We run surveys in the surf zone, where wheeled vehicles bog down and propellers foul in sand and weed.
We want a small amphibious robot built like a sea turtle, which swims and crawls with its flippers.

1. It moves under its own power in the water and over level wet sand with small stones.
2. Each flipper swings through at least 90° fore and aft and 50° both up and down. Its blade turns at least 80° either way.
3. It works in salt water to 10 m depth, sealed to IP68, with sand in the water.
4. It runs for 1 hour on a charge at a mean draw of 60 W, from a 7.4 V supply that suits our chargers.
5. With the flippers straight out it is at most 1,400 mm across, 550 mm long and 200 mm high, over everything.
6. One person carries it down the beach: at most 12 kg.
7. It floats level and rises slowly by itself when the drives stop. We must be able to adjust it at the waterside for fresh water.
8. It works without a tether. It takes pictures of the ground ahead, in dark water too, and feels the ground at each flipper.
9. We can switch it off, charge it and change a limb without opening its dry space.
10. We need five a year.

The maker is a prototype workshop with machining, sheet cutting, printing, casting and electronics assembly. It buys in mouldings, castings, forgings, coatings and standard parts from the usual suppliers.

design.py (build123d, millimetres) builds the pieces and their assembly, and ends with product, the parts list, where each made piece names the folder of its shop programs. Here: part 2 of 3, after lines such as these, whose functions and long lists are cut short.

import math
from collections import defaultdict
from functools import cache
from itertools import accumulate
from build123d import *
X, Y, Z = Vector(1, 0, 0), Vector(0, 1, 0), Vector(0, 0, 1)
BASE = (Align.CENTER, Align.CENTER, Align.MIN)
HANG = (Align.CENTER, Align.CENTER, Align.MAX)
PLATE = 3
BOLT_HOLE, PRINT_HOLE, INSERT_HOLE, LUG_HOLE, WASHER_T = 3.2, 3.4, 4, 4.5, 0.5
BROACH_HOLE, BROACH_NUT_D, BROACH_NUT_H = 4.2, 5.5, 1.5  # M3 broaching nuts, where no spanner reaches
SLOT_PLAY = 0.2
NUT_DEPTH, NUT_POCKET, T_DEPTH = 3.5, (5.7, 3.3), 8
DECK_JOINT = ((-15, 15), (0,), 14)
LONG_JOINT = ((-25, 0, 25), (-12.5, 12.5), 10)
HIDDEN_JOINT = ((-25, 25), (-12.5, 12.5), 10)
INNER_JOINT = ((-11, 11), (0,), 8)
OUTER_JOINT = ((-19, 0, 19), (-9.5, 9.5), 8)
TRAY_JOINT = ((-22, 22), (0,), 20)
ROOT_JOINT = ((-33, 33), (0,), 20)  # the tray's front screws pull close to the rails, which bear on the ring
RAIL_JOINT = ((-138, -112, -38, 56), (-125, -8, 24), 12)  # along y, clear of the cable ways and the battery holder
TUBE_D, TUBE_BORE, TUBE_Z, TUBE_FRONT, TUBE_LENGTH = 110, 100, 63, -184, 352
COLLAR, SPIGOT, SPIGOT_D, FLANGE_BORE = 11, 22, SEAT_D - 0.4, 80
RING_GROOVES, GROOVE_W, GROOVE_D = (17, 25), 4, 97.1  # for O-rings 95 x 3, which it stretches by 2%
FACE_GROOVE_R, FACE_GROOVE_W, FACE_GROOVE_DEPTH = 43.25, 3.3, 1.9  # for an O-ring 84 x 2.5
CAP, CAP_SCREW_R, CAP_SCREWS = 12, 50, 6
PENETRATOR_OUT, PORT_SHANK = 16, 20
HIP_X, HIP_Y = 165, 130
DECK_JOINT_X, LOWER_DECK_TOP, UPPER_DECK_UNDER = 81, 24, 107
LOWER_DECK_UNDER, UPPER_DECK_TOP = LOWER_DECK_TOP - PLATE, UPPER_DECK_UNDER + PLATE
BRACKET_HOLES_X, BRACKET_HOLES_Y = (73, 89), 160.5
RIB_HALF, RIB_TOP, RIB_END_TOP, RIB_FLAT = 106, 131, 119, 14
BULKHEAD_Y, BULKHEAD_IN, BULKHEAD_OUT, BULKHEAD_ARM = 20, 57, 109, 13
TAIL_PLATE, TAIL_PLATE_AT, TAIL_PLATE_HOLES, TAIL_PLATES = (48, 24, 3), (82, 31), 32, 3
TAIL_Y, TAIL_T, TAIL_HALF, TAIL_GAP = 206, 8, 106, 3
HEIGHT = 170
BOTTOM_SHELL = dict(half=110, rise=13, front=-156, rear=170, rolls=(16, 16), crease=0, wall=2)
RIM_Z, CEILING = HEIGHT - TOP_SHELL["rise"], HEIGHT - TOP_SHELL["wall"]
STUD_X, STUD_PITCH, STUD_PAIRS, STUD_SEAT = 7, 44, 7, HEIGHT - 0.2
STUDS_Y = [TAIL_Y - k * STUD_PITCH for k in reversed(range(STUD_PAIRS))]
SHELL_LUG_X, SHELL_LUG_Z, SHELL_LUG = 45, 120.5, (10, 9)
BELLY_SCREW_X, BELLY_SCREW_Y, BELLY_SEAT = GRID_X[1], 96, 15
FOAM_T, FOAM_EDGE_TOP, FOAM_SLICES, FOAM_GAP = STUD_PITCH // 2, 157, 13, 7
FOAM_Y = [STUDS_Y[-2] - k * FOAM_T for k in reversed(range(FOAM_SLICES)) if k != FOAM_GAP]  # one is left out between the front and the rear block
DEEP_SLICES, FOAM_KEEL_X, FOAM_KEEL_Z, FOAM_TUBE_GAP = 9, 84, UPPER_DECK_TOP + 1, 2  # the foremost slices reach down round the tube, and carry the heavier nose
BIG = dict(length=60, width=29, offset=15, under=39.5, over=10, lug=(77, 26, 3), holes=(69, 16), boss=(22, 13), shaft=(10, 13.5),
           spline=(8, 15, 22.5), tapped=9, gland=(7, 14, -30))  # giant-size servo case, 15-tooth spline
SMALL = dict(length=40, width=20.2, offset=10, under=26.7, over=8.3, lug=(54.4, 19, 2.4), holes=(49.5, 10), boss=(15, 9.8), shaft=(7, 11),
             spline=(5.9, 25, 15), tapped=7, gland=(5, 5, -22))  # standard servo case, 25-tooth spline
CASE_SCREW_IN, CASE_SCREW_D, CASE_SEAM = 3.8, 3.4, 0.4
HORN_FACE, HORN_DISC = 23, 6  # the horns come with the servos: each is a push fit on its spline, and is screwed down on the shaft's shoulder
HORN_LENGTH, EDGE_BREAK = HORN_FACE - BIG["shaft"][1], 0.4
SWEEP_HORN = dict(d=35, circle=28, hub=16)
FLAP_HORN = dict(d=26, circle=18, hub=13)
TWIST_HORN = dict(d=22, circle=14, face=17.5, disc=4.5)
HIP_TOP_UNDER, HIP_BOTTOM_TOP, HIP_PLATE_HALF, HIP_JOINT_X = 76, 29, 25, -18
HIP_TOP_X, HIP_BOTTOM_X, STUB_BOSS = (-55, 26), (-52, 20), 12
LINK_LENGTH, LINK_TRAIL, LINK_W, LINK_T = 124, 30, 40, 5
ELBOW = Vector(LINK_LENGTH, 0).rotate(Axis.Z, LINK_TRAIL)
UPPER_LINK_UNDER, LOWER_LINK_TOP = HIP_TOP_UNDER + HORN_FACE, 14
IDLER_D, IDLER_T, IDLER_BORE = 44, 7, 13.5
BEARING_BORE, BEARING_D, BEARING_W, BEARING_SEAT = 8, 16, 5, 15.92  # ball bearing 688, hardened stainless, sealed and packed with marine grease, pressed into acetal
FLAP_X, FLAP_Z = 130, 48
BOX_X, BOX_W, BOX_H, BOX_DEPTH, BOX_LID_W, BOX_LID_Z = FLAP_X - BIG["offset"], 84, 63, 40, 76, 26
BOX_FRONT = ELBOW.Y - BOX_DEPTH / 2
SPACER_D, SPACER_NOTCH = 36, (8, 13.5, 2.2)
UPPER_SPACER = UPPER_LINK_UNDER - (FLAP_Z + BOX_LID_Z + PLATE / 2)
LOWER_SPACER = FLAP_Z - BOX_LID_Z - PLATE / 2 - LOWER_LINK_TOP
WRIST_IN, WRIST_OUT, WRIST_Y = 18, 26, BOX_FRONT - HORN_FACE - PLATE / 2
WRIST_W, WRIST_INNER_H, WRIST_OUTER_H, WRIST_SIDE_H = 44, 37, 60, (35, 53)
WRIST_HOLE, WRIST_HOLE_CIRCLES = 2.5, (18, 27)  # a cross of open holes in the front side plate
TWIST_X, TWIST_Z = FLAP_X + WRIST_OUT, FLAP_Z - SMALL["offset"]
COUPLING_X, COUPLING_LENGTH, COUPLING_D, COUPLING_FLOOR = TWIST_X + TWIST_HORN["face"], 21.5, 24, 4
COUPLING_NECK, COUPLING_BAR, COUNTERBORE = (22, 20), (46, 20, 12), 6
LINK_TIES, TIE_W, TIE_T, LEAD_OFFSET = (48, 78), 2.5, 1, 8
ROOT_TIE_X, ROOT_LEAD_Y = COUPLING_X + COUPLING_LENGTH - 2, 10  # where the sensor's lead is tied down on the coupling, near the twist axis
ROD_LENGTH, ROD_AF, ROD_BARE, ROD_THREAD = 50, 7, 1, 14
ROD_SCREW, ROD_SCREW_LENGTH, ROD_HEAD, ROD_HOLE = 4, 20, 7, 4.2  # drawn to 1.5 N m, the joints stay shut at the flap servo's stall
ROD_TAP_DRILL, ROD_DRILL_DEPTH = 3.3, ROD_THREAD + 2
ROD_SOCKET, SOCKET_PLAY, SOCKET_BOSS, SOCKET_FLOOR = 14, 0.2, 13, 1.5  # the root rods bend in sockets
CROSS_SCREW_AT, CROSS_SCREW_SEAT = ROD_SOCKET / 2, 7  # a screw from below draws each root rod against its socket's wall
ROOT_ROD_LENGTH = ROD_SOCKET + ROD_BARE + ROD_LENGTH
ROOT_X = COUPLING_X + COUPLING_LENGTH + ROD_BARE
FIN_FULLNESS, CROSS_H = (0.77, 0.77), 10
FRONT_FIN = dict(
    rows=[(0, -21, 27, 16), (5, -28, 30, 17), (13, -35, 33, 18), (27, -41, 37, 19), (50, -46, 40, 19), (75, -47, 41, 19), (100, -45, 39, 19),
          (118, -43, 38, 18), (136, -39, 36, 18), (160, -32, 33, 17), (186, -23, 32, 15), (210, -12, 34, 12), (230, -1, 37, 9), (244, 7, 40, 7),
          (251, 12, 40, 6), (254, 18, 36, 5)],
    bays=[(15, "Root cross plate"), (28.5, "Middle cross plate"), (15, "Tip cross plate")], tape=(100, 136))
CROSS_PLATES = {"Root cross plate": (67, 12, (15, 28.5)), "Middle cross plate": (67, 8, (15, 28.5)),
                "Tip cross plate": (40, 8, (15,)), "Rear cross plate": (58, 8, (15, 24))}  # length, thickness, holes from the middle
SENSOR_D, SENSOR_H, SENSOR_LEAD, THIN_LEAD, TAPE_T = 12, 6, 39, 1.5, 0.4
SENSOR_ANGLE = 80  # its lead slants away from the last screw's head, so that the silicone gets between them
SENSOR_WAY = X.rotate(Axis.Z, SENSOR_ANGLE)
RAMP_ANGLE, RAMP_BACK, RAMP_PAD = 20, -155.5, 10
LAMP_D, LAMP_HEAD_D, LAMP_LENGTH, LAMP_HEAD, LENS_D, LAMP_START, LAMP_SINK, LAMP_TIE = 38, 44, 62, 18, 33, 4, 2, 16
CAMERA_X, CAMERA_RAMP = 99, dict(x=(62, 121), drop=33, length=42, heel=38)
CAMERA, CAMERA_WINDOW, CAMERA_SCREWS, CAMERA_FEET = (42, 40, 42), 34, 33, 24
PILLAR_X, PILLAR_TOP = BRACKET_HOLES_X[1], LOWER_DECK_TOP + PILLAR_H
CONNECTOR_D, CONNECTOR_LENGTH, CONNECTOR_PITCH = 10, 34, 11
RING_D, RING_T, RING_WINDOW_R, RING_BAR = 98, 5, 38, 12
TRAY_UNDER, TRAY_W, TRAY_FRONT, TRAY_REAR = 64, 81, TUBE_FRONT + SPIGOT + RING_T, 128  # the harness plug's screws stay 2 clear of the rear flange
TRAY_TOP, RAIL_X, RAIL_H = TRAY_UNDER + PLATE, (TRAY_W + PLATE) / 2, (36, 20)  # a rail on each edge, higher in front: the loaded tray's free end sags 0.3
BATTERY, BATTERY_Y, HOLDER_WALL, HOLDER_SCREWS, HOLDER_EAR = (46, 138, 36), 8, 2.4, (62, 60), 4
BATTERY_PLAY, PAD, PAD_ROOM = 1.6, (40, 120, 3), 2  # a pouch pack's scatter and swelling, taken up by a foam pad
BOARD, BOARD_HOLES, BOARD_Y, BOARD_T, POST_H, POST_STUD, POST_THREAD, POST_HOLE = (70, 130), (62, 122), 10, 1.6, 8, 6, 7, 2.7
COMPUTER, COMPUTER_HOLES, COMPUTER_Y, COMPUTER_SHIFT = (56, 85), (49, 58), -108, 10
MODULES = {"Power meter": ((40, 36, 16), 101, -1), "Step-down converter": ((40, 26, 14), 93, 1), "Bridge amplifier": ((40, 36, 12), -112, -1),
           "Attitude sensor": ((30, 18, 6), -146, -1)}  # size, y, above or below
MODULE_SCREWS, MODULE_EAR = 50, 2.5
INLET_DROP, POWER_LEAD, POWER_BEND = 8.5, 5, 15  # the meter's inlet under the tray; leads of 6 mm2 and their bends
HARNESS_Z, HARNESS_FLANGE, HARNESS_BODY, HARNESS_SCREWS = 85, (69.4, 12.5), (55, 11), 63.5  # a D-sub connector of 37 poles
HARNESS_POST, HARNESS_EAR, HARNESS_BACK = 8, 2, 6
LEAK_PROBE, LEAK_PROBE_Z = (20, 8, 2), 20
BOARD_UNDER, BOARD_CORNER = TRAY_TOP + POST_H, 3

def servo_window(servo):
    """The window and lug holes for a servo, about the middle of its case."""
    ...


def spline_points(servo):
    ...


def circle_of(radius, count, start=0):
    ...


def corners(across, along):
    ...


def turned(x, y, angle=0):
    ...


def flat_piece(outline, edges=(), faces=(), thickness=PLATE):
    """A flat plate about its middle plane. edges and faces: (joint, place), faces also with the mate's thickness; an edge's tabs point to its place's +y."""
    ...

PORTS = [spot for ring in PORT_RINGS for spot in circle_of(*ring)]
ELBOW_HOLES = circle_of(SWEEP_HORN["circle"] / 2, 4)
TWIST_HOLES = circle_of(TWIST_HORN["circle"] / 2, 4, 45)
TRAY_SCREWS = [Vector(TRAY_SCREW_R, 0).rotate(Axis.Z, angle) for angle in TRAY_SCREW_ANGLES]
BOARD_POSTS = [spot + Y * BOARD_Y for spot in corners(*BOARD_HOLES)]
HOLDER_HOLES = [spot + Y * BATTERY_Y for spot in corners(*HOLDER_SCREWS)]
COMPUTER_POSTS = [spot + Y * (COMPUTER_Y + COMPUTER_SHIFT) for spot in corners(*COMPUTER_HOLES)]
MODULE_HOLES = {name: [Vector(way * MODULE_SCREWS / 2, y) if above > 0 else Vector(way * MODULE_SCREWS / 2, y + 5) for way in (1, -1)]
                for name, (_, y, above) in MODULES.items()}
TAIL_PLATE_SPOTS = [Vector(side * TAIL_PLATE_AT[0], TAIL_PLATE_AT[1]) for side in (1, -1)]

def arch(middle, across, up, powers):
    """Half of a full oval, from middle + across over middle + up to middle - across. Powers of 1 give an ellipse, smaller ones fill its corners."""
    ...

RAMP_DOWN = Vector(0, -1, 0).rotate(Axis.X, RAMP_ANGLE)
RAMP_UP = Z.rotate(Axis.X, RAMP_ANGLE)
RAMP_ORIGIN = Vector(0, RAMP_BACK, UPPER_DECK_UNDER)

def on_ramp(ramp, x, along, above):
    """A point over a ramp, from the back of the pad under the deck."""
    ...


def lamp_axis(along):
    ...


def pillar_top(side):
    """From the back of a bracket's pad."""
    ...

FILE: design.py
# ======== Servos and horns

def make_servo_case(servo, stub=False):
    """The shaft is the z axis and the lugs' upper face is z = 0; the lead leaves at the shaft's end, toward +x."""
    lug_l, lug_w, lug_t = servo["lug"]
    gland_d, gland_l, gland_z = servo["gland"]
    with BuildPart() as case:
        with BuildSketch(Plane.XY.offset(-servo["under"])):
            with Locations((-servo["offset"], 0)):
                RectangleRounded(servo["length"], servo["width"], 2.5)
        extrude(amount=servo["under"] + servo["over"])
        chamfer(case.edges().group_by(Axis.Z)[-1], 1)
        with Locations((-servo["offset"], 0, servo["over"])), GridLocations(servo["length"] - 2 * CASE_SCREW_IN, servo["width"] - 2 * CASE_SCREW_IN, 2, 2):
            Cylinder(CASE_SCREW_D / 2 + 0.3, 1.5, align=HANG, mode=Mode.SUBTRACT)
            Cylinder(CASE_SCREW_D / 2, 1.5, align=HANG)
            Cylinder(0.8, 1, align=HANG, mode=Mode.SUBTRACT)
        with BuildSketch(Plane.XY.offset(-lug_t - 4), Plane.XY.offset(3 - servo["under"])):
            with Locations((-servo["offset"], 0)):
                Rectangle(servo["length"] + 2, servo["width"] + 2)
                RectangleRounded(servo["length"] - 2 * CASE_SEAM, servo["width"] - 2 * CASE_SEAM, 2.5 - CASE_SEAM, mode=Mode.SUBTRACT)
        extrude(amount=CASE_SEAM, mode=Mode.SUBTRACT)
        with BuildSketch():
            with Locations((-servo["offset"], 0)):
                RectangleRounded(lug_l, lug_w, 2)
                with GridLocations(*servo["holes"], 2, 2):
                    Circle(LUG_HOLE / 2, mode=Mode.SUBTRACT)
        extrude(amount=-lug_t)
        Cylinder(servo["boss"][0] / 2, servo["boss"][1], align=BASE)
        Cylinder(servo["shaft"][0] / 2 + 0.03, servo["boss"][1], align=BASE, mode=Mode.SUBTRACT)
        with BuildSketch(Plane.YZ.offset(servo["length"] / 2 - servo["offset"])):
            with Locations((0, gland_z)):
                Circle(gland_d / 2)
        extrude(amount=gland_l, taper=3)
        for rib in range(3, gland_l - 1, 3):
            with BuildSketch(Plane.YZ.offset(servo["length"] / 2 - servo["offset"] + rib)):
                with Locations((0, gland_z)):
                    Circle(gland_d / 2 + 0.3)
            extrude(amount=1.5)
        if stub:
            bearing_top = HIP_TOP_UNDER - LOWER_LINK_TOP - IDLER_T
            for d, depth in ((STUB_BOSS, bearing_top - 1.5), (10, bearing_top), (BEARING_BORE, bearing_top + BEARING_W)):
                with Locations((0, 0, -servo["under"])):
                    Cylinder(d / 2, depth - servo["under"], align=HANG)
            chamfer(case.edges().sort_by(Axis.Z)[0], 0.4)
    return case.part


def make_servo_output(servo):
    """Hardened, for it takes the limb's bending with no second bearing: 540 MPa at most in the twist shaft, 260 in the flap shaft."""
    top = servo["spline"][2]
    with BuildPart() as output:
        Cylinder(servo["shaft"][0] / 2, servo["shaft"][1], align=BASE)
        with BuildSketch():
            Polygon(*spline_points(servo), align=None)
        extrude(amount=top)
        with Locations((0, 0, top)):
            Cylinder(1.5, servo["tapped"], align=HANG, mode=Mode.SUBTRACT)
    return output.part


def make_horn(d, circle, hub):
    """A round horn for the 15-tooth spline of the large servo; the driven face is z = 0."""
    with BuildPart() as horn:
        Cylinder(d / 2, HORN_DISC, align=HANG)
        chamfer(horn.edges().filter_by(GeomType.CIRCLE), EDGE_BREAK)
        Cylinder(hub / 2, HORN_LENGTH, align=HANG)
        with BuildSketch():
            Polygon(*spline_points(BIG), align=None)
        extrude(amount=-HORN_LENGTH, mode=Mode.SUBTRACT)
        with PolarLocations(circle / 2, 4):
            Cylinder(1.5, HORN_DISC, align=HANG, mode=Mode.SUBTRACT)
    return horn.part


def make_twist_horn():
    """A round horn for the 25-tooth spline, with four M3 on a circle of 14; the driven face is z = 0."""
    face = TWIST_HORN["face"]
    with BuildPart() as horn:
        Cylinder(TWIST_HORN["d"] / 2, TWIST_HORN["disc"], align=HANG)
        Cylinder(4.7, face - SMALL["shaft"][1], align=HANG)
        with BuildSketch(Plane.XY.offset(SMALL["spline"][2] + 0.2 - face)):
            Polygon(*spline_points(SMALL), align=None)
        extrude(amount=-face, mode=Mode.SUBTRACT)
        Cylinder(BOLT_HOLE / 2, face, align=HANG, mode=Mode.SUBTRACT)
        with Locations(*TWIST_HOLES):
            Cylinder(1.5, TWIST_HORN["disc"], align=HANG, mode=Mode.SUBTRACT)
    return horn.part


def make_idler():
    with BuildPart() as idler:
        Cylinder(IDLER_D / 2, IDLER_T, align=BASE)
        with Locations((0, 0, IDLER_T)):
            Cylinder(BEARING_SEAT / 2, BEARING_W, align=HANG, mode=Mode.SUBTRACT)
        chamfer(idler.edges().group_by(Axis.Z)[-1] + idler.edges().group_by(Axis.Z)[0], EDGE_BREAK)
        Cylinder(IDLER_BORE / 2, IDLER_T, align=BASE, mode=Mode.SUBTRACT)
        with Locations(*ELBOW_HOLES):
            Cylinder(1.5, IDLER_T, align=BASE, mode=Mode.SUBTRACT)
    return idler.part


# ======== Limb

def make_hip_top_plate():
    window = servo_window(BIG)
    with BuildSketch() as outline:
        with Locations((sum(HIP_TOP_X) / 2, 0)):
            RectangleRounded(HIP_TOP_X[1] - HIP_TOP_X[0], 2 * HIP_PLATE_HALF, 4)
        with Locations((-BIG["offset"], 0)):
            add(window, mode=Mode.SUBTRACT)
    return flat_piece(outline.sketch, faces=[(LONG_JOINT, turned(HIP_JOINT_X, side * BULKHEAD_Y)) for side in (1, -1)])


def make_hip_bottom_plate():
    with BuildSketch() as outline:
        with Locations((sum(HIP_BOTTOM_X) / 2, 0)):
            RectangleRounded(HIP_BOTTOM_X[1] - HIP_BOTTOM_X[0], 2 * HIP_PLATE_HALF, 6)
        Circle((STUB_BOSS + SLOT_PLAY) / 2, mode=Mode.SUBTRACT)
        with Locations((-30, 0)):
            Circle(10, mode=Mode.SUBTRACT)  # lets the sand out
    return flat_piece(outline.sketch, faces=[(HIDDEN_JOINT, turned(HIP_JOINT_X, side * BULKHEAD_Y)) for side in (1, -1)])


def make_link():
    with BuildSketch() as outline:
        with Locations((LINK_LENGTH / 2, 0)):
            SlotCenterToCenter(LINK_LENGTH, LINK_W)
        Circle(BOLT_HOLE / 2, mode=Mode.SUBTRACT)
        with Locations((0, 0), (LINK_LENGTH, 0)), PolarLocations(SWEEP_HORN["circle"] / 2, 4, -LINK_TRAIL):
            Circle(BOLT_HOLE / 2, mode=Mode.SUBTRACT)
    return flat_piece(outline.sketch, thickness=LINK_T)


def make_link_tie():
    """A cable tie round a link and the leads on it; x runs across the link and y points up."""
    with BuildSketch() as inside:
        Polygon((-LINK_W / 2, -LINK_T / 2), (LINK_W / 2, -LINK_T / 2), (LINK_W / 2, LINK_T / 2), (LEAD_OFFSET + 2, LINK_T / 2 + 4.6),
                (LEAD_OFFSET - 2, LINK_T / 2 + 4.6), (-LINK_W / 2, LINK_T / 2), align=None)
    with BuildPart() as tie:
        with BuildSketch():
            offset(inside.sketch, TIE_T)
            with Locations((LINK_W / 2 + 2.5, 0)):
                Rectangle(4, 4)
            add(inside.sketch, mode=Mode.SUBTRACT)
        extrude(amount=TIE_W / 2, both=True)
    return tie.part


def make_spacer(high, hole):
    """Stands on the shoulder box, with two notches, one of which lies over a nut in the box's T-slots."""
    wide, inside, deep = SPACER_NOTCH
    with BuildPart() as spacer:
        with BuildSketch():
            Circle(SPACER_D / 2)
            Circle(8, mode=Mode.SUBTRACT)
            with Locations(*ELBOW_HOLES):
                Circle(hole / 2, mode=Mode.SUBTRACT)
        extrude(amount=high)
        with Locations(*[(BOX_X - ELBOW.X + 0.5, side * (inside + 4), 0) for side in (1, -1)]):
            Box(wide, 8, deep, align=BASE, mode=Mode.SUBTRACT)
    return spacer.part


def make_shoulder_front_plate():
    window = servo_window(BIG)
    with BuildSketch() as outline:
        RectangleRounded(BOX_W, BOX_H, 8)
        add(window, mode=Mode.SUBTRACT)
    return flat_piece(outline.sketch, faces=[(LONG_JOINT, turned(0, way * BOX_LID_Z)) for way in (1, -1)])


def make_shoulder_back_plate():
    with BuildSketch() as outline:
        RectangleRounded(BOX_W, BOX_H, 8)
        SlotOverall(50, 20, mode=Mode.SUBTRACT)
    return flat_piece(outline.sketch, faces=[(HIDDEN_JOINT, turned(0, way * BOX_LID_Z)) for way in (1, -1)])


def make_shoulder_lid():
    """The top and the bottom of the shoulder box."""
    with BuildSketch() as outline:
        Rectangle(BOX_LID_W, BOX_DEPTH)
        with Locations((ELBOW.X - BOX_X, 0)), Locations(*ELBOW_HOLES):
            Circle(BOLT_HOLE / 2, mode=Mode.SUBTRACT)
    return flat_piece(outline.sketch, edges=[(LONG_JOINT, turned(0, -BOX_DEPTH / 2, 180)), (HIDDEN_JOINT, turned(0, BOX_DEPTH / 2))])


def make_wrist_side_plate(driven=False):
    """About the flap axis; the driven one is screwed to the horn."""
    low, high = (h / 2 for h in WRIST_SIDE_H)
    with BuildSketch() as outline:
        Polygon((-WRIST_IN, -low), (WRIST_OUT - 8, -high), (WRIST_OUT, -high), (WRIST_OUT, high), (WRIST_OUT - 8, high), (-WRIST_IN, low), align=None)
        if driven:
            with Locations((0, 0), *circle_of(FLAP_HORN["circle"] / 2, 4)):
                Circle(BOLT_HOLE / 2, mode=Mode.SUBTRACT)
        else:
            with Locations(*[spot for d in WRIST_HOLE_CIRCLES for spot in circle_of(d / 2, 4)]):
                Circle(WRIST_HOLE / 2, mode=Mode.SUBTRACT)
    return flat_piece(outline.sketch, edges=[(INNER_JOINT, turned(-WRIST_IN, 0, 90)), (OUTER_JOINT, turned(WRIST_OUT, 0, -90))])


def make_wrist_inner_plate():
    with BuildSketch() as outline:
        RectangleRounded(WRIST_INNER_H, WRIST_W, 3)
        Circle(6, mode=Mode.SUBTRACT)
    return flat_piece(outline.sketch, faces=[(INNER_JOINT, turned(0, side * WRIST_Y)) for side in (1, -1)])


def make_wrist_outer_plate():
    window = servo_window(SMALL)
    with BuildSketch() as outline:
        RectangleRounded(WRIST_OUTER_H, WRIST_W, 3)
        add(window, mode=Mode.SUBTRACT)
    return flat_piece(outline.sketch, faces=[(OUTER_JOINT, turned(0, side * WRIST_Y)) for side in (1, -1)])


def make_coupling():
    """From the horn on z = 0 to the bar that takes the first two rods; -y is its underside."""
    spacing = 2 * FRONT_FIN["bays"][0][0]
    with BuildPart() as coupling:
        Cylinder(COUPLING_D / 2, COUPLING_FLOOR + 1, align=BASE)
        with BuildSketch():
            RectangleRounded(*COUPLING_NECK, 5)
        extrude(amount=COUPLING_LENGTH)
        with BuildSketch(Plane.XY.offset(COUPLING_LENGTH)):
            SlotOverall(*COUPLING_BAR[:2])
        extrude(amount=-COUPLING_BAR[2])
        with Locations((0, 0, COUPLING_LENGTH)), GridLocations(spacing, 0, 2, 1):
            Cylinder(SOCKET_BOSS / 2, ROD_SOCKET + SOCKET_FLOOR, align=HANG)
        with BuildSketch(Plane.XY.offset(COUPLING_LENGTH)):
            with GridLocations(spacing, 0, 2, 1):
                RegularPolygon((ROD_AF + SOCKET_PLAY) / 2, 6, major_radius=False)
        extrude(amount=-ROD_SOCKET, mode=Mode.SUBTRACT)
        for d, start in ((PRINT_HOLE, 0), (COUNTERBORE, CROSS_SCREW_SEAT)):
            with BuildSketch(Plane.XZ.offset(start)):
                with Locations((0, COUPLING_LENGTH - ROD_SOCKET + CROSS_SCREW_AT)), GridLocations(spacing, 0, 2, 1):
                    Circle(d / 2)
            extrude(amount=COUPLING_BAR[1], mode=Mode.SUBTRACT)
        Cylinder(COUNTERBORE / 2, 3.3, align=BASE, mode=Mode.SUBTRACT)  # over the head of the horn's screw
        with Locations(*TWIST_HOLES):
            Cylinder(PRINT_HOLE / 2, COUPLING_LENGTH, align=BASE, mode=Mode.SUBTRACT)
            with Locations((0, 0, COUPLING_FLOOR)):
                Cylinder(COUNTERBORE / 2, COUPLING_LENGTH, align=BASE, mode=Mode.SUBTRACT)
    return coupling.part


def make_root_tie():
    """A cable tie round the coupling's bar and the sensor's lead on top of it; y points up."""
    wide, high = COUPLING_BAR[0], COUPLING_BAR[1]
    with BuildSketch() as inside:
        with Locations((0, 0), (0, THIN_LEAD)):
            SlotOverall(wide, high)
        with Locations((0, THIN_LEAD / 2)):
            Rectangle(wide, THIN_LEAD)
    with BuildPart() as tie:
        with BuildSketch():
            offset(inside.sketch, TIE_T)
            with Locations((-ROOT_LEAD_Y, high / 2 + THIN_LEAD + 2.5)):
                Rectangle(4, 4)
            add(inside.sketch, mode=Mode.SUBTRACT)
        extrude(amount=TIE_W / 2, both=True)
    return tie.part


# ======== Flippers

def make_cross_plate(name):
    long, thick, holes = CROSS_PLATES[name]
    with BuildSketch() as outline:
        SlotOverall(long, CROSS_H)
        with Locations(*[(side * x, 0) for x in holes for side in (1, -1)]):
            Circle(ROD_HOLE / 2, mode=Mode.SUBTRACT)
    return flat_piece(outline.sketch, thickness=thick)


def make_rod():
    """An M4 hexagon standoff from z = 0 up."""
    with BuildPart() as rod:
        with BuildSketch():
            RegularPolygon(ROD_AF / 2, 6, major_radius=False)
        extrude(amount=ROD_LENGTH)
        Cylinder(ROD_SCREW / 2, ROD_THREAD, align=BASE, mode=Mode.SUBTRACT)
        with Locations((0, 0, ROD_LENGTH)):
            Cylinder(ROD_SCREW / 2, ROD_THREAD, align=HANG, mode=Mode.SUBTRACT)
    return rod.part


def make_root_rod():
    """Hexagon bar from z = 0 up: tapped M3 across the end that lies in the coupling, and M4 into the other."""
    with BuildPart() as rod:
        with BuildSketch():
            RegularPolygon(ROD_AF / 2, 6, major_radius=False)
        extrude(amount=ROOT_ROD_LENGTH)
        with Locations((0, 0, CROSS_SCREW_AT)):
            Cylinder(1.5, ROD_AF, rotation=(90, 0, 0), mode=Mode.SUBTRACT)
        with Locations((0, 0, ROOT_ROD_LENGTH)):
            Cylinder(ROD_SCREW / 2, ROD_THREAD, align=HANG, mode=Mode.SUBTRACT)
            Cylinder(ROD_TAP_DRILL / 2, ROD_DRILL_DEPTH, align=HANG, mode=Mode.SUBTRACT)
    return rod.part


def make_pressure_sensor(lead=SENSOR_LEAD):
    """A button with a stiff lead toward +x."""
    with BuildPart() as sensor:
        Cylinder(SENSOR_D / 2, SENSOR_H)
        with BuildSketch(Plane.YZ):
            Circle(THIN_LEAD / 2)
        extrude(amount=lead)
        with BuildSketch(Plane.YZ):
            Circle(1.6)
        extrude(amount=SENSOR_D)
    return sensor.part


def bays(fin):
    """For each pair of rods: where its bay starts, its distance from the middle, and the cross plate at its far end with that plate's thickness."""
    start = 0
    for y, plate in fin["bays"]:
        yield start, y, plate, CROSS_PLATES[plate][1]
        start += ROD_LENGTH + CROSS_PLATES[plate][1]


def sensor_place(fin):
    """Right behind the last cross plate; its stiff lead holds it in the mould."""
    start, _, _, thick = list(bays(fin))[-1]
    return start + ROD_LENGTH + thick + SENSOR_D / 2


def skeleton(fin, lead=SENSOR_LEAD):
    """All that the silicone is cast round, as one body in the flipper's coordinates, with so much of the sensor's lead."""
    with BuildPart() as bones:
        before = 0
        for start, y, plate, thick in bays(fin):
            with BuildSketch(Plane.YZ.offset(start + ROD_LENGTH)):
                with GridLocations(2 * y, 0, 2, 1):
                    RegularPolygon(ROD_AF / 2, 6, major_radius=False)
            extrude(amount=-(ROD_LENGTH if before else ROOT_ROD_LENGTH))
            with BuildSketch(Plane.YZ.offset(start + ROD_LENGTH)):
                SlotOverall(CROSS_PLATES[plate][0], CROSS_H)
            extrude(amount=thick)
            for head in [start + ROD_LENGTH + thick] + [start - before - ROD_SCREW] * bool(before):
                with BuildSketch(Plane.YZ.offset(head)):
                    with GridLocations(2 * y, 0, 2, 1):
                        Circle(ROD_HEAD / 2)
                extrude(amount=ROD_SCREW)
            before = thick
        add(make_pressure_sensor(lead).moved(turned(sensor_place(fin) - 0.01, 0, SENSOR_ANGLE)))
    return bones.part


def fin_section(at, lead, trail, thick, halves=(1, -1)):
    """A full oval across the flipper, or its upper half."""
    edges = [arch(Vector(at, (lead + trail) / 2), Y * (trail - lead) / 2, Z * up * thick / 2, FIN_FULLNESS) for up in halves]
    return Face(Wire(edges if len(edges) == 2 else [*edges, Edge.make_line((at, lead, 0), (at, trail, 0))]))


def make_flipper(fin):
    """Silicone of Shore 00-50, from its root on x = 0; left and right are the same casting turned over."""
    bones = skeleton(fin)
    with BuildPart() as flipper:
        loft([fin_section(*row) for row in fin["rows"]])
        add(bones, mode=Mode.SUBTRACT)
    return flipper.part


def make_flipper_tape(fin):
    """Wound round the flipper and the sensor's lead on its trailing edge."""
    rows = [row for row in fin["rows"] if fin["tape"][0] <= row[0] <= fin["tape"][1]]
    with BuildPart() as tape:
        for grow, mode in ((TAPE_T, Mode.ADD), (-0.1, Mode.SUBTRACT)):
            loft([fin_section(at, lead - grow, trail + THIN_LEAD + 1 + grow, thick + 2 * grow) for at, lead, trail, thick in rows], mode=mode)
    return tape.part


# ======== Standard parts

def make_screw(d, length):
    head, key = {2.5: (4.5, 2), 3: (5.5, 2.5), 4: (7, 3)}[d]
    with BuildPart() as screw:
        Cylinder(head / 2, d, align=BASE)
        with BuildSketch(Plane.XY.offset(d)):
            RegularPolygon(key / 2, 6, major_radius=False)
        extrude(amount=-0.55 * d, mode=Mode.SUBTRACT)
        Cylinder(d / 2, length, align=HANG)
    return screw.part


def make_nut(d, flats, high, collar=0):
    with BuildPart() as nut:
        if collar:
            Cylinder(flats / 2 - 0.15, high + collar, align=BASE)
            Cylinder(d / 2, high + collar, align=BASE, mode=Mode.SUBTRACT)
        with BuildSketch():
            RegularPolygon(flats / 2, 6, major_radius=False)
            Circle(d / 2, mode=Mode.SUBTRACT)
        extrude(amount=high)
    return nut.part


def make_ring(bore, d, high, align=BASE):
    """A washer, insert, stud or bearing ring."""
    with BuildPart() as ring:
        Cylinder(d / 2, high, align=align)
        if bore:
            Cylinder(bore / 2, high, align=align, mode=Mode.SUBTRACT)
    return ring.part

def make_broaching_nut():
    """Its body stands on z = 0, and its knurled shank goes down into the plate."""
    with BuildPart() as nut:
        Cylinder(BROACH_NUT_D / 2, BROACH_NUT_H, align=BASE)
        Cylinder(BROACH_HOLE / 2, BROACH_NUT_H, align=HANG)
        Cylinder(1.5, 2 * BROACH_NUT_H, mode=Mode.SUBTRACT)
    return nut.part


def make_o_ring(bore, cord):
    with BuildPart() as ring:
        Torus((bore + cord) / 2, cord / 2)
    return ring.part


# ======== Setting the copies in place, in the order of assembly

PLACES, BODIES, JOINS, ORDER, CABLES, JOINTS, DRIVES, TIPS = defaultdict(list), {"frame": []}, [], [], [], [], [], []


class Station:
    """Sets copies on one body from one origin, mirrored if side is -1, and writes the steps that put them in."""

    def __init__(self, body="frame", steps=ORDER, origin=(0, 0, 0), side=1, pose=Location()):
        self.body, self.steps, self.origin, self.side, self.pose = body, steps, Vector(origin), side, pose

    def point(self, at):
        p = (self.pose * Pos(at)).position
        return self.origin + Vector(self.side * p.X, p.Y, p.Z)

    def way(self, along):
        return self.point(along) - self.point((0, 0, 0))

    def writing(self, steps):
        return Station(self.body, steps, self.origin, self.side, self.pose)

    def aside(self):
        """The same station for a group that is built on the bench."""
        return self.writing([])

    def place(self, piece, at, z=Z, x=None, flat=False):
        """A flat piece is turned over on the right side; the others are their own mirror image."""
        x = x or (Y if abs(z.X) > 0.9 else X)
        PLACES[piece].append(Location(Plane(self.point(at), x_dir=self.way(x), z_dir=self.way(z) * (self.side if flat else 1))))
        BODIES.setdefault(self.body, []).append(f"{piece}-{len(PLACES[piece])}")
        return BODIES[self.body][-1]

    def step(self, copies, *moves, **words):
        """moves: the way out from the place, leg by leg."""
        moves = [self.way(move) for move in moves]
        if len(moves) == 1:
            words.update({"from": listed(moves[0].normalized(), 6), "travel": round(moves[0].length, 1)})
        elif moves:
            words["path"] = [listed(move, 4) for move in moves]
        self.steps.append({"put": list(copies), **words})
        return copies

    def put(self, piece, spots, *moves, z=Z, x=None, flat=False, **words):
        return self.step([self.place(piece, at, z, x, flat) for at in spots], *moves, **words)

    def plate(self, piece, spots, *moves, z=Z, x=None):
        return self.put(piece, spots, *moves, z=z, x=x, flat=True)

    def fit(self, name, group, *moves):
        self.steps.append({"group": name, "steps": group.steps})
        self.step(["@" + name], *moves)

    def screws(self, d, length, spots, out):
        """Bought with a nylon locking patch to DIN 267-28; a liquid lock would crack the printed pieces. In wet aluminium they are set with insulating paste."""
        return self.put(f"Screw M{d}x{length}, nylon patch", spots, out * (length + 2), z=out)

    def bolts(self, d, length, spots, out, grip, *away, x=None):
        """Screws with nuts behind grip."""
        self.screws(d, length, spots, out)
        self.put(f"Nut M{d}", [at - out * grip for at in spots], -out * (length - grip + 1.5), *away, z=-out, x=x)

    def t_nuts(self, spots, out, across):
        """Nuts in the T-slots of an edge whose tabs point out; a dab of stiff grease keeps each there until its screw comes."""
        self.put("Nut M3", [at - out * NUT_DEPTH for at in spots], across * 7, z=-out, x=across)

    def t_screws(self, spots, out):
        self.screws(3, 10, [at + out * PLATE for at in spots], out)

    def inserts(self, host, spots, out):
        JOINS.extend([insert, host, "press"] for insert in self.put("Insert M3", spots, out * 6, z=out))  # knurled, and melted in with an iron

    def broaching_nuts(self, host, spots):
        JOINS.extend([nut, host, "press"] for nut in self.put("Broaching nut M3", spots, Z * 6))

    def cable_point(self, *at):
        return self.body, self.point(Vector(*at))


def listed(vector, digits=2):
    return [round(v, digits) + 0.0 for v in vector]


def along_edge(joint, middle, along):
    return [Vector(middle) + along * at for at in joint[0]]


def about(at, axis, angle):
    return Pos(at) * Location((0, 0, 0), tuple(axis), angle) * Pos(-Vector(at))


def cable(d, finish, *guide):
    """A cable that starts and ends on the guide's ends and touches each leg between at its middle. An in-line connector parts it in two."""
    legs = list(zip(guide, guide[1:]))
    spots = [guide[0], *((a[0], (a[1] + b[1]) / 2) for a, b in legs[1:-1]), guide[-1]]
    through = [[body, listed(at), listed((b[1] - a[1]).normalized(), 3)] for (body, at), (a, b) in zip(spots, legs)]
    cuts = [k for k, (_, at) in enumerate(guide) if any(at == middle for middle, _ in CONNECTORS)]
    CABLES.extend({"d": d, "finish": finish, "through": through[start:end]} for start, end in zip([0, *cuts], [*cuts, None]))


def fit_servo(case, output, name, at, z, x, *moves):
    """Case and output go in as one unit, each on its own body."""
    return case.step([case.place(f"{name} servo case", at, z, x), output.place(f"{name} servo output", at, z, x)], *moves)


def lug_holes(servo, at, z, x):
    return [Vector(at) + x * (spot.X - servo["offset"]) + z.cross(x) * spot.Y for spot in corners(*servo["holes"])]


def build_hip(frame, link):
    """The sweep servo in its box, on the arms of two bulkheads; its lug bolts are tightened last, once the bottom plate has centred its stub."""
    lugs = Z * HIP_TOP_UNDER
    frame.plate("Hip top plate", [lugs + Z * PLATE / 2])
    servo = fit_servo(frame, link, "Sweep", lugs, Z, X, -Z * 30)
    frame.bolts(4, 10, lug_holes(BIG, lugs + Z * PLATE, Z, X), Z, PLATE + BIG["lug"][2], x=Y)
    top, bottom = [], []
    for side in (-1, 1):
        frame.plate("Bulkhead", [Y * side * BULKHEAD_Y], -Z * 10, z=-Y)
        for joint, x, z, out, edge in ((LONG_JOINT, HIP_JOINT_X, HIP_TOP_UNDER, Z, top), (HIDDEN_JOINT, HIP_JOINT_X, HIP_BOTTOM_TOP, -Z, bottom),
                                       (DECK_JOINT, DECK_JOINT_X - HIP_X, UPPER_DECK_UNDER, Z, []), (DECK_JOINT, DECK_JOINT_X - HIP_X, LOWER_DECK_TOP, -Z, [])):
            spots = along_edge(joint, (x, side * BULKHEAD_Y, z), X)
            frame.t_nuts(spots, out, Y * side)
            edge += spots
    frame.t_screws(top, Z)
    frame.plate("Hip bottom plate", [Z * (HIP_BOTTOM_TOP - PLATE / 2)], -Z * 20)
    frame.t_screws(bottom, -Z)
    return servo


def tie_leads(link, plate, top, places):
    along = ELBOW.normalized()
    ties = link.put("Link tie", [Z * (top - LINK_T / 2) + along * at for at in places], z=along, x=Z.cross(along), flat=True, in_place="tied")
    JOINS.extend([tie, plate, "tie"] for tie in ties)


def lid_edges(way):
    """The screws of a shoulder lid: those in its front edge, and those in its back edge."""
    z = FLAP_Z + way * BOX_LID_Z
    return along_edge(LONG_JOINT, (BOX_X, BOX_FRONT, z), X), along_edge(HIDDEN_JOINT, (BOX_X, BOX_FRONT + BOX_DEPTH, z), X)


def build_shoulder(name, frame, link, wrist):
    """The lower link with its idler, and the flap servo in its box."""
    along = ELBOW.normalized()
    (low_front, low_back), (high_front, high_back) = lid_edges(-1), lid_edges(1)
    link.plate("Shoulder lid", [(BOX_X, ELBOW.Y, FLAP_Z - BOX_LID_Z)])
    link.t_nuts(low_front, -Y, Z)
    link.t_nuts(low_back, Y, Z)
    link.put("Lower spacer", [ELBOW + Z * (LOWER_LINK_TOP + LOWER_SPACER)], -Z * 10, z=-Z)
    lower, = link.plate("Link", [Z * (LOWER_LINK_TOP - LINK_T / 2)], -Z * 10, x=along)
    tie_leads(link, lower, LOWER_LINK_TOP, LINK_TIES[:1])
    under = Z * (LOWER_LINK_TOP - LINK_T)
    link.bolts(3, 18, [ELBOW + hole + under for hole in ELBOW_HOLES], -Z, LINK_T + LOWER_SPACER + PLATE, x=Y)
    idler, = link.put("Idler", [Z * LOWER_LINK_TOP], Z * 10)
    link.screws(3, 12, [hole + under for hole in ELBOW_HOLES], -Z)
    seat = Z * (LOWER_LINK_TOP + IDLER_T - BEARING_W)
    outer, inner = link.step([link.place("Idler bearing outer ring", seat), frame.place("Idler bearing inner ring", seat)], Z * 10)
    JOINS.append([outer, idler, "press"])  # 0.08 tight, and shut in between the seat's floor and the stub's shoulder

    face, lugs = link.aside(), Vector(FLAP_X, BOX_FRONT, FLAP_Z)
    face.plate("Shoulder front plate", [(BOX_X, BOX_FRONT - PLATE / 2, FLAP_Z)], z=-Y)
    servo = fit_servo(face, wrist, "Flap", lugs, -Y, X, Y * 30)
    face.bolts(4, 10, lug_holes(BIG, lugs - Y * PLATE, -Y, X), -Y, PLATE + BIG["lug"][2], x=Z)
    link.fit(f"{name} flap servo", face, -Y * 50)
    lid, post, foot = link.aside(), link.aside(), ELBOW + Z * (UPPER_LINK_UNDER - UPPER_SPACER)
    spacer, = post.put("Upper spacer", [foot])
    post.inserts(spacer, [foot + hole for hole in ELBOW_HOLES], -Z)
    post.inserts(spacer, [foot + hole + Z * UPPER_SPACER for hole in ELBOW_HOLES], Z)
    lid.plate("Shoulder lid", [(BOX_X, ELBOW.Y, FLAP_Z + BOX_LID_Z)])
    lid.t_nuts(high_front, -Y, Z)
    lid.t_nuts(high_back, Y, Z)
    lid.fit(f"{name} spacer", post, Z * 10)
    lid.screws(3, 8, [foot + hole - Z * PLATE for hole in ELBOW_HOLES], -Z)
    link.fit(f"{name} shoulder lid", lid, Y * 50)
    link.t_screws(low_front + high_front, -Y)
    link.plate("Shoulder back plate", [(BOX_X, BOX_FRONT + BOX_DEPTH + PLATE / 2, FLAP_Z)], Y * 10, z=-Y)
    link.t_screws(low_back + high_back, Y)
    return servo, inner


def build_wrist(name, wrist, fin):
    """The frame of four plates on the flap horn, with the twist servo in it."""
    horn = Vector(FLAP_X, BOX_FRONT - HORN_FACE, FLAP_Z)
    inner = {side: along_edge(INNER_JOINT, (FLAP_X - WRIST_IN, side * WRIST_Y, FLAP_Z), Z) for side in (1, -1)}
    outer = {side: along_edge(OUTER_JOINT, (TWIST_X, side * WRIST_Y, FLAP_Z), Z) for side in (1, -1)}

    def side_plate(side, move):
        wrist.plate("Wrist horn plate" if side > 0 else "Wrist side plate", [(FLAP_X, side * WRIST_Y, FLAP_Z)], move, z=-Y)
        wrist.t_nuts(inner[side], -X, -Y)
        wrist.t_nuts(outer[side], X, -Y)

    wrist.put("Flap horn", [horn], -Y * 15, z=-Y)
    side_plate(1, -Y * 10)
    wrist.screws(3, 10, [horn - Y * PLATE], -Y)
    wrist.screws(3, 8, [horn + Vector(p.X, -PLATE, p.Y) for p in circle_of(FLAP_HORN["circle"] / 2, 4)], -Y)
    wrist.plate("Wrist inner plate", [(FLAP_X - WRIST_IN - PLATE / 2, 0, FLAP_Z)], -X * 10, z=X, x=Z)
    side_plate(-1, X * 10)
    wrist.t_screws(inner[1] + inner[-1], -X)

    face, lugs = wrist.aside(), Vector(TWIST_X, 0, TWIST_Z)
    face.plate("Wrist outer plate", [(TWIST_X + PLATE / 2, 0, FLAP_Z)], z=X, x=Z)
    servo = fit_servo(face, fin, "Twist", lugs, X, -Z, -X * 25)
    face.bolts(4, 10, lug_holes(SMALL, lugs + X * PLATE, X, -Z), X, PLATE + SMALL["lug"][2], x=Y)
    wrist.fit(f"{name} twist servo", face, X * 40)
    wrist.t_screws(outer[1] + outer[-1], X)
    return servo


def build_flipper(name, fin, kind, sizes):
    """Horn and coupling, then the skeleton with its silicone."""
    horn, root = Vector(COUPLING_X, 0, TWIST_Z), Vector(ROOT_X, 0, TWIST_Z)
    fin.put("Twist horn", [horn], X * 10, z=X, x=-Z)
    fin.screws(3, 8, [horn], X)
    coupling, = fin.put(f"{kind} coupling", [horn], X * 10, z=X, x=Y * fin.side)
    fin.screws(3, 8, [horn + Vector(COUPLING_FLOOR, p.X, p.Y) for p in TWIST_HOLES], X)
    cast, before, bones = fin.aside(), 0, []
    for start, y, plate, thick in bays(sizes):
        rods = [root + Vector(start, side * y) for side in (1, -1)]
        if before:
            bones += cast.put("Rod", rods, X * 10, z=X)
            bones += cast.screws(ROD_SCREW, ROD_SCREW_LENGTH, [at - X * before for at in rods], -X)
        else:
            bones += cast.put("Root rod", [at - X * (ROD_SOCKET + ROD_BARE) for at in rods], z=X)
        bones += cast.plate(plate, [root + X * (start + ROD_LENGTH + thick / 2)], X * 10, z=X)
        last_plate = bones[-1]
        bones += cast.screws(ROD_SCREW, ROD_SCREW_LENGTH, [at + X * (ROD_LENGTH + thick) for at in rods], X)
        before = thick
    sensor, = cast.put("Pressure sensor", [root + X * sensor_place(sizes)], X * 20, x=SENSOR_WAY)
    flipper, = cast.put(f"{kind} flipper", [root], flat=True, in_place="poured")
    tape, = cast.put(f"{kind} flipper tape", [root], flat=True, in_place="wound")
    # The silicone is poured cold into the shut mould, and holds on the skeleton by its shape alone
    JOINS.extend([[flipper, bone, "overmould"] for bone in [*bones, sensor] if not bone.startswith("Screw")] + [[tape, flipper, "tie"]])
    fin.fit(f"{name} flipper", cast, X * (ROD_SOCKET + 5))
    fin.screws(3, 10, [root + Vector(CROSS_SCREW_AT - ROD_SOCKET - ROD_BARE, side * sizes["bays"][0][0], -CROSS_SCREW_SEAT) for side in (1, -1)], -Z)
    tie, = fin.put("Root tie", [(ROOT_TIE_X, 0, TWIST_Z)], z=X, flat=True, in_place="tied")
    JOINS.append([tie, coupling, "tie"])
    return flipper


def on_link(along, z, aside=0):
    return Vector(along, LEAD_OFFSET + aside).rotate(Axis.Z, LINK_TRAIL) + Z * z


def close_fork(link):
    """The upper link ties the sweep horn to the shoulder box."""
    top, along = Z * (UPPER_LINK_UNDER + LINK_T), ELBOW.normalized()
    link.put("Sweep horn", [Z * UPPER_LINK_UNDER], Z * 15)
    upper, = link.plate("Link", [top - Z * LINK_T / 2], Z * 10, x=along)
    link.screws(3, 12, [top], Z)
    link.screws(3, 10, [end + hole + top for end in (Vector(), ELBOW) for hole in ELBOW_HOLES], Z)
    tie_leads(link, upper, top.Z, LINK_TIES)


def cap_place(end):
    """The middle of the front (-1) or rear (1) cap's outer face."""
    return Vector(0, TUBE_FRONT + TUBE_LENGTH / 2 + end * (TUBE_LENGTH / 2 + COLLAR + CAP), TUBE_Z)


def port(end, number, out=0):
    return cap_place(end) + Vector(-end * PORTS[number].X, end * out, PORTS[number].Y)


def build_cap(hull, end, fittings):
    cap, out = hull.aside(), Y * end
    plate, = cap.put("End cap", [cap_place(end) - out * CAP / 2], z=out, x=-X * end)
    cap.put("Port O-ring", [port(end, k, 0.6) for k in range(len(PORTS))], out * 5, z=out)
    names = [cap.place(fittings.get(k, "Penetrator"), port(end, k), out) for k in range(len(PORTS))]
    cap.step(names, out * (PORT_SHANK + 5))
    JOINS.extend([name, plate, "glue"] for name in names if name.startswith("Penetrator"))  # bedded in white sealant
    cap.put("Port nut", [port(end, k, -CAP) for k in range(len(PORTS))], -out * 12, z=-out)
    hull.put("Face O-ring", [cap_place(end) - out * (CAP + FACE_GROOVE_DEPTH / 2)], out * 5, z=out)
    hull.fit("rear cap" if end > 0 else "front cap", cap, out * 15)
    spots = [cap_place(end) + Vector(p.X, 0, p.Y) for p in circle_of(CAP_SCREW_R, CAP_SCREWS)]
    hull.put("Washer M3", spots, out * 5, z=out)
    hull.put("Cap screw", [at + out * WASHER_T for at in spots], out * 20, z=out)


def build_flange(group, end):
    """Pushed home with the vent plug out. With the plug back in, 0.4 bar is drawn off through the relief valve, which shuts behind the pump:
    that holds each flange in with 330 N. Should it be lost, the valve opens at 0.1 bar (82 N), while the O-rings grip with 145 N or more."""
    face = cap_place(end) - Y * end * CAP
    flange, = group.put("Flange", [face], z=-Y * end)
    rings = group.put("Radial O-ring", [face - Y * end * z for z in RING_GROOVES], -Y * end * 25, z=Y)
    JOINS.extend([ring, other, "press"] for ring in rings for other in (flange, "Tube-1"))  # only squeezed, by 18%


def build_tray(plug):
    """On the front flange: boards above the tray, battery and meter below. Gives the meter."""
    height = Z * (TRAY_UNDER + PLATE / 2)
    front, rear = along_edge(ROOT_JOINT, height + Y * TRAY_FRONT, X), along_edge(TRAY_JOINT, height + Y * TRAY_REAR, X)
    sides = {side: along_edge(RAIL_JOINT, height + X * side * TRAY_W / 2, Y) for side in (1, -1)}
    tray = plug.aside()
    plate, = tray.plate("Tray", [height])
    tray.broaching_nuts(plate, [spot + Z * TRAY_TOP for spot in HOLDER_HOLES])
    tray.t_nuts(front, -Y, Z)
    tray.t_nuts(rear, Y, Z)
    for side, spots in sides.items():
        tray.t_nuts(spots, X * side, Z)
    cradle = tray.aside()
    holder, = cradle.put("Battery holder", [(0, BATTERY_Y, TRAY_UNDER)])
    pad, = cradle.put("Battery pad", [(0, BATTERY_Y, TRAY_UNDER - BATTERY[2] - PAD_ROOM)], Z * 40)
    JOINS.append([pad, holder, "glue"])
    cradle.put("Battery", [(0, BATTERY_Y, TRAY_UNDER)], Z * 40)
    modules = {}
    for name, (_, y, above) in MODULES.items():
        seat = Z * (TRAY_TOP if above > 0 else TRAY_UNDER)
        modules[name], = tray.put(name, [seat + Y * y], Z * above * 10, z=Z * above)
        tray.bolts(3, 10, [hole + Z * (TRAY_TOP + MODULE_EAR * (above > 0)) for hole in MODULE_HOLES[name]], Z, PLATE + MODULE_EAR)
    for name, y, posts in (("Servo board", BOARD_Y, BOARD_POSTS), ("Computer", COMPUTER_Y, COMPUTER_POSTS)):
        tray.put("Board post", [spot + Z * TRAY_TOP for spot in posts], Z * 10)
        tray.put(name, [(0, y, BOARD_UNDER)], Z * 10)
        tray.screws(2.5, 6, [spot + Z * (BOARD_UNDER + BOARD_T) for spot in posts], Z)
        tray.put("Nut M2.5", [spot + Z * TRAY_UNDER for spot in posts], -Z * 6, z=-Z)
    tray.fit("battery", cradle, -Z * 10)
    tray.screws(3, 10, [spot + Z * (TRAY_UNDER - HOLDER_EAR) for spot in HOLDER_HOLES], -Z)
    ring, = plug.plate("Tray ring", [(0, TRAY_FRONT - RING_T / 2, TUBE_Z)], Y * 10, z=-Y)
    plug.screws(3, 10, [Vector(p.X, TRAY_FRONT, TUBE_Z + p.Y) for p in TRAY_SCREWS], Y)
    probe, = plug.put("Leak probe", [(0, TRAY_FRONT, LEAK_PROBE_Z)], Y * 10, z=Y)
    JOINS.append([probe, ring, "glue"])
    plug.fit("tray", tray, Y * 10)
    plug.screws(3, 12, [at - Y * RING_T for at in front], -Y)
    for side, spots in sides.items():
        plug.plate("Tray rail", [(side * RAIL_X, 0, TUBE_Z)], X * side * 10, z=X)
        plug.t_screws(spots, X * side)
    back, middle = plug.aside(), (0, TRAY_REAR + PLATE / 2, TUBE_Z)
    rim, = back.plate("Socket plate", [middle], z=-Y)
    for way in (Z, -Z):
        JOINS.append([*back.put("Tray shoe", [middle], way * 15, z=Y, x=way), rim, "glue"])
    back.put("Harness socket", [HARNESS], Y * 15, z=Y)
    back.screws(3, 6, [at - Y * PLATE for at in HARNESS_HOLES], -Y)
    plug.fit("socket plate", back, Y * 15)
    plug.t_screws(rear, Y)
    return modules["Power meter"]


HARNESS = Vector(0, TRAY_REAR + PLATE, HARNESS_Z)
INLET = Vector(0, MODULES["Power meter"][1] + MODULES["Power meter"][0][1] / 2, TRAY_UNDER - INLET_DROP)
HARNESS_HOLES = [HARNESS + X * side * HARNESS_SCREWS / 2 for side in (1, -1)]
VENT_PORT, CAMERA_PORT, LAMP_PORT = 5, 1, 2
SWITCH_PORT, SOCKET_PORT = CAMERA_PORT, LAMP_PORT
LIMB_PORTS = {1: dict(sweep=7, flap=0, twist=6, sensor=8), -1: dict(sweep=4, flap=3, twist=10, sensor=9)}  # by the side of the cap, seen from outside


def build_hull(hull):
    """Front cap, flange and tray are wired on the bench and go in as one, dead. The rear cap's leads and then the battery are plugged in at the tube's open rear end."""
    tube, = hull.put("Tube", [(0, TUBE_FRONT, TUBE_Z)], z=Y)
    front, rear = hull.aside(), hull.aside()
    build_flange(front, -1)
    meter = build_tray(front)
    build_cap(front, -1, {VENT_PORT: "Vent plug"})
    hull.fit("front flange", front, -Y * TUBE_LENGTH)
    hull.put("Harness plug", [HARNESS + Y * HARNESS_POST], Y * 40, z=Y)
    hull.screws(3, 6, [at + Y * (HARNESS_POST + HARNESS_EAR) for at in HARNESS_HOLES], Y)
    JOINS.append([*hull.put("Battery plug", [INLET], Y * 60, z=Y), meter, "press"])  # a push fit by hand, on its slit pins
    build_flange(rear, 1)
    build_cap(rear, 1, {SWITCH_PORT: "Main switch", SOCKET_PORT: "Service socket", VENT_PORT: "Relief valve"})
    hull.fit("rear flange", rear, Y * 30)
    bands = hull.put("Tube band", [(0, end * HIP_Y, TUBE_Z) for end in (-1, 1)], z=Y, in_place="wound")
    JOINS.extend([band, tube, "glue"] for band in bands)


def deck_screws(y, z):
    return [spot for side in (1, -1) for spot in along_edge(DECK_JOINT, (side * DECK_JOINT_X, y, z), X)]


def build_decks(group, rib, offsets, deck_z, out):
    """The ribs, at these offsets from the hips, and the two decks that their tabs point into."""
    rows = [end * HIP_Y + y for end in (-1, 1) for y in offsets]
    group.plate(rib, [Y * y for y in rows], z=-Y)
    spots = [spot for y in rows for spot in deck_screws(y, deck_z - out.Z * PLATE / 2)]
    group.t_nuts(spots, out, Y)
    decks = group.step([Station(side=side).place("Deck", Z * deck_z, flat=True) for side in (1, -1)], out * 10)
    group.t_screws(spots, out)
    return decks


def fit_bracket(main, name, group, bracket, side):
    """With its post, between the front ends of the decks."""
    group.inserts(bracket, [(side * x, -BRACKET_HOLES_Y - RAMP_BACK, 0) for x in BRACKET_HOLES_X], Z)
    group.inserts(bracket, [pillar_top(side)], -Z)
    group.put("Bracket post", [pillar_top(side)], -Z * 10, z=-Z)
    main.fit(name, group, -Y * 60)
    main.screws(3, 8, [(side * x, -BRACKET_HOLES_Y, UPPER_DECK_TOP) for x in BRACKET_HOLES_X], Z)
    main.screws(3, 8, [(side * PILLAR_X, -BRACKET_HOLES_Y, LOWER_DECK_UNDER)], -Z)


def build_lamp(main):
    group = Station(origin=RAMP_ORIGIN).aside()
    bracket, = group.put("Lamp bracket", [(0, 0, 0)])
    lamp, _ = group.step([group.place("Lamp", lamp_axis(0), RAMP_DOWN), group.place("Lamp lens", lamp_axis(LAMP_LENGTH - 5), RAMP_DOWN)], RAMP_DOWN * 60)
    tie, = group.put("Lamp tie", [lamp_axis(LAMP_TIE)], z=RAMP_DOWN, in_place="tied")
    JOINS.extend([[tie, lamp, "tie"], [tie, bracket, "tie"]])
    fit_bracket(main, "lamp", group, bracket, -1)


def build_camera(main):
    group, (_, high, long) = Station(origin=RAMP_ORIGIN).aside(), CAMERA
    bracket, = group.put("Camera bracket", [(0, 0, 0)])
    group.step([group.place("Camera", on_ramp(CAMERA_RAMP, CAMERA_X, 0, high / 2), RAMP_DOWN),
                group.place("Camera window", on_ramp(CAMERA_RAMP, CAMERA_X, long - 5, high / 2), RAMP_DOWN)], RAMP_DOWN * 50)
    group.screws(3, 6, [on_ramp(CAMERA_RAMP, CAMERA_X + p.X, long, high / 2 + p.Y) for p in corners(CAMERA_SCREWS, CAMERA_SCREWS)], RAMP_DOWN)
    group.screws(3, 10, [on_ramp(CAMERA_RAMP, CAMERA_X + side * CAMERA_FEET / 2, long / 2, -4) for side in (1, -1)], -RAMP_UP)
    fit_bracket(main, "camera", group, bracket, 1)


FOAM_PIECES = (("Foam slice", "Bolted foam slice"), ("Deep foam slice", "Bolted deep foam slice"))


def build_covers(main):
    """Tail frame with its trim plates, top shell with its foam, and belly."""
    tail = main.aside()
    frame, = tail.put("Tail frame", [(0, TAIL_Y + TAIL_T / 2, 0)], z=-Y)
    lugs = {out: [Vector(side * BRACKET_HOLES_X[1], BRACKET_HOLES_Y, z) for side in (1, -1)] for out, z in ((1, UPPER_DECK_UNDER), (-1, LOWER_DECK_TOP))}
    for out, spots in lugs.items():
        tail.inserts(frame, spots, Z * out)
    studs = [Vector(side * STUD_X, TAIL_Y) for side in (1, -1)]
    tail.inserts(frame, [at + Z * (CEILING - 0.2) for at in studs], Z)
    tail.put("Tail stud", [at + Z * (HEIGHT + 6) for at in studs], Z * 10)
    seats = [Vector(spot.X, TAIL_Y + TAIL_T / 2, spot.Y) for spot in TAIL_PLATE_SPOTS]
    holes = [at + X * way * TAIL_PLATE_HOLES / 2 for at in seats for way in (1, -1)]
    tail.inserts(frame, holes, Y)
    main.fit("tail frame", tail, Y * 60)
    for out, spots in lugs.items():
        main.screws(3, 8, [at + Z * out * PLATE for at in spots], Z * out)
    for k in range(TAIL_PLATES):
        main.plate("Tail plate", [at + Y * (k + 0.5) * TAIL_PLATE[2] for at in seats], Y * 10, z=Y)
    main.screws(3, 18, [at + Y * TAIL_PLATES * TAIL_PLATE[2] for at in holes], Y)

    top = main.aside()
    shell, = top.put("Top shell", [Z * RIM_Z])
    lugs = [Vector(side * SHELL_LUG_X, -HIP_Y + PLATE / 2, SHELL_LUG_Z) for side in (1, -1)]
    top.inserts(shell, lugs, -Y)
    slices = {y: top.put(FOAM_PIECES[y in FOAM_Y[:DEEP_SLICES]][y in STUDS_Y], [Y * y], -Z * 60, z=-Y)[0] for y in FOAM_Y}
    JOINS.extend([slices[y], slices[y + FOAM_T], "glue"] for y in FOAM_Y if y + FOAM_T in slices)
    bolts = [Vector(side * STUD_X, y, RIB_TOP - WASHER_T) for y in STUDS_Y[:-1] for side in (1, -1)]
    top.put("Washer M3", bolts, -Z * 5)
    top.bolts(3, 45, bolts, -Z, STUD_SEAT - RIB_TOP + WASHER_T)
    main.fit("top shell", top, Z * 60)
    main.screws(3, 8, [at - Y * PLATE for at in lugs], -Y)
    main.put("Lock nut M3", [at + Z * STUD_SEAT for at in studs], Z * 10)

    main.put("Bottom shell", [Z * BOTTOM_SHELL["rise"]], -Z * 30, z=-Z, x=-X)
    main.screws(3, 12, [spot + Z * BELLY_SEAT for spot in corners(2 * BELLY_SCREW_X, 2 * BELLY_SCREW_Y)], -Z)


# Rails: 7.4 V from the battery (100 A at most) by its XT90 plug through the power meter (90 A) to the servo board, in 6 mm2. With every servo stalled it carries 62 A.
# That plug faces the rear flange: once the flange is out, it is pulled by hand, before the tray is drawn.
# The meter is a shunt whose reader the computer feeds and reads by I2C, so it knows the charge that is left and draws nothing when the robot is off.
# The main switch in the rear cap is the stop: it turns on the transistors of three rails, each behind a fuse of its own, so that a servo's fault leaves the computer running.
#   Their gates are pulled up to the battery's plus ahead of all fuses, so the open switch or a broken lead cuts the rails whichever fuse has blown.
#   Left and right, 30 A each: six servos (29 A when all stall), and on the right the lamp (0.7 A). Each has a keyed socket and a fuse that its lead bears:
#   7 A and 0.5 mm2 for sweep and flap (5.5 A at stall), 5 A and 0.34 mm2 for twist (3.6 A), 1.5 A and 0.34 mm2 for the lamp.
#   Logic, 4 A: the step-down converter, which gives 5 V, 3 A to the computer, and through it to the camera (USB, by an angled plug),
#   the bridge amplifier of the four pressure sensors, the attitude sensor, whose barometer watches the hull's vacuum, and the leak probe.
# Each servo has its driver and position sensor inside, and takes a pulse from the board's PWM chip, which the computer sets over I2C.
# The robot swims a stored gait, and has its radio only in the air. On a leak, a lost vacuum, a low battery or a time-out it stops the pulses and floats up.
# The rear cap's ten leads pass the harness plug (7.5 A a pole), and every lead outside passes a keyed in-line connector (8 A).
# The service socket takes a balancing charger: 2.5 A through a 3 A fuse, the pack's thermistor, and the cells' tap and minus, each through a 1 A fuse.
# The balance lead's minus has its own pole and doesn't touch the board's ground, so no drive current can pass the pack's protection by it. There is no brake or fan.
BLACK, PLUS, MINUS = "black rubber", "red plastic", "black plastic"  # a sheathed lead with several cores; single cores
SERVO_CORES = {-1: "#f08a2c plastic", 0: "#d8452a plastic", 1: "#7a4428 plastic"}  # pulse, plus and minus of a twist servo, up to their potted splice
LEADS = dict(sweep=(4, -1, -1), flap=(4, 1, 1), twist=(3, 1, -1), sensor=(THIN_LEAD, -1, 1))  # diameter, corner of the bundle
CHANNEL = dict(sweep=(-53, 96), flap=(-48, 102), twist=(-53, 101), sensor=(-44, 106))  # between the tube and the right bulkheads
POLES_X = dict(sweep=24, flap=19, twist=14, sensor=9, service=3)  # where a lead enters the harness plug
PLUG_Z, LANE_Z = BOARD_UNDER + 13, TUBE_Z + 39
CONNECTORS = []


def fixed(*at):
    return "frame", Vector(*at)


def through_connector(middle, along):
    """The straight run on which an in-line connector lies."""
    CONNECTORS.append((middle, along))
    return [fixed(middle + along * way * CONNECTOR_LENGTH) for way in (-1, 0, 1)]


def into_port(end, number, start):
    """The loop in front of a cap, from the bundle to a penetrator."""
    tip, turn = port(end, number, PENETRATOR_OUT), cap_place(end).Y + end * (PENETRATOR_OUT + 20)
    return [fixed(start.X, turn, start.Z), fixed(tip.X, turn, tip.Z), fixed(tip)]


def in_hank(number, climbs=False):
    """The spare length beside the front cap, which lets the front flange be drawn with the tray."""
    dx, y = 4.2 * (number % 2), cap_place(-1).Y - 7 - 4.2 * (number // 2)
    climb = [fixed(90, -178, 8), fixed(58 + dx, y + 18, 8), fixed(58 + dx, y + 18, 140 + dx)] * climbs
    return [*climb, fixed(34 - dx, y - 2, 140 + dx), fixed(53 + dx, y, 12), *into_port(-1, number, Vector(17 + dx, 0, 8 + dx))]


def over_tube(number):
    """From the right side across the tube, ahead of the front rib, to the hank."""
    y, z = -HIP_Y - 30 - 4.2 * (number % 3), TUBE_Z + TUBE_D / 2 + 9 + 4 * (number % 2)
    return [fixed(-30, y, z), fixed(24, y, z), *in_hank(number)]


def from_port(end, number):
    """Inside, from a fitting: one spare turn in the flange, which lets the cap or the rear flange be held 150 aside."""
    tip = port(end, number, -PORT_SHANK)
    radius, y = 35 + 3 * (number % 3), tip.Y - end * (9 + 2 * (number // 3))
    turn = circle_of(radius, 6, math.degrees(math.atan2(tip.Z - TUBE_Z, tip.X)))[1:]
    return [fixed(tip), fixed(tip.X, y, tip.Z), *(fixed(p.X, y - end * k / 2, TUBE_Z + p.Y) for k, p in enumerate(turn))]


def through_harness(d, number, x):
    """Lays a rear lead as far as the harness plug, and gives its start on the other side of the socket."""
    plug, socket = HARNESS + Vector(x, HARNESS_POST + HARNESS_BACK), HARNESS + Vector(x, -PLATE - HARNESS_BACK)
    cable(d, BLACK, *from_port(1, number), fixed(plug + Y * 10), fixed(plug))
    return [fixed(socket), fixed(socket - Y * 14)]


def onto(socket):
    """Down from the lane over the servo board into one of its sockets."""
    at = Vector(socket) + Y * BOARD_Y
    return [fixed(at + Z * LANE_Z), fixed(at + Z * PLUG_Z)]
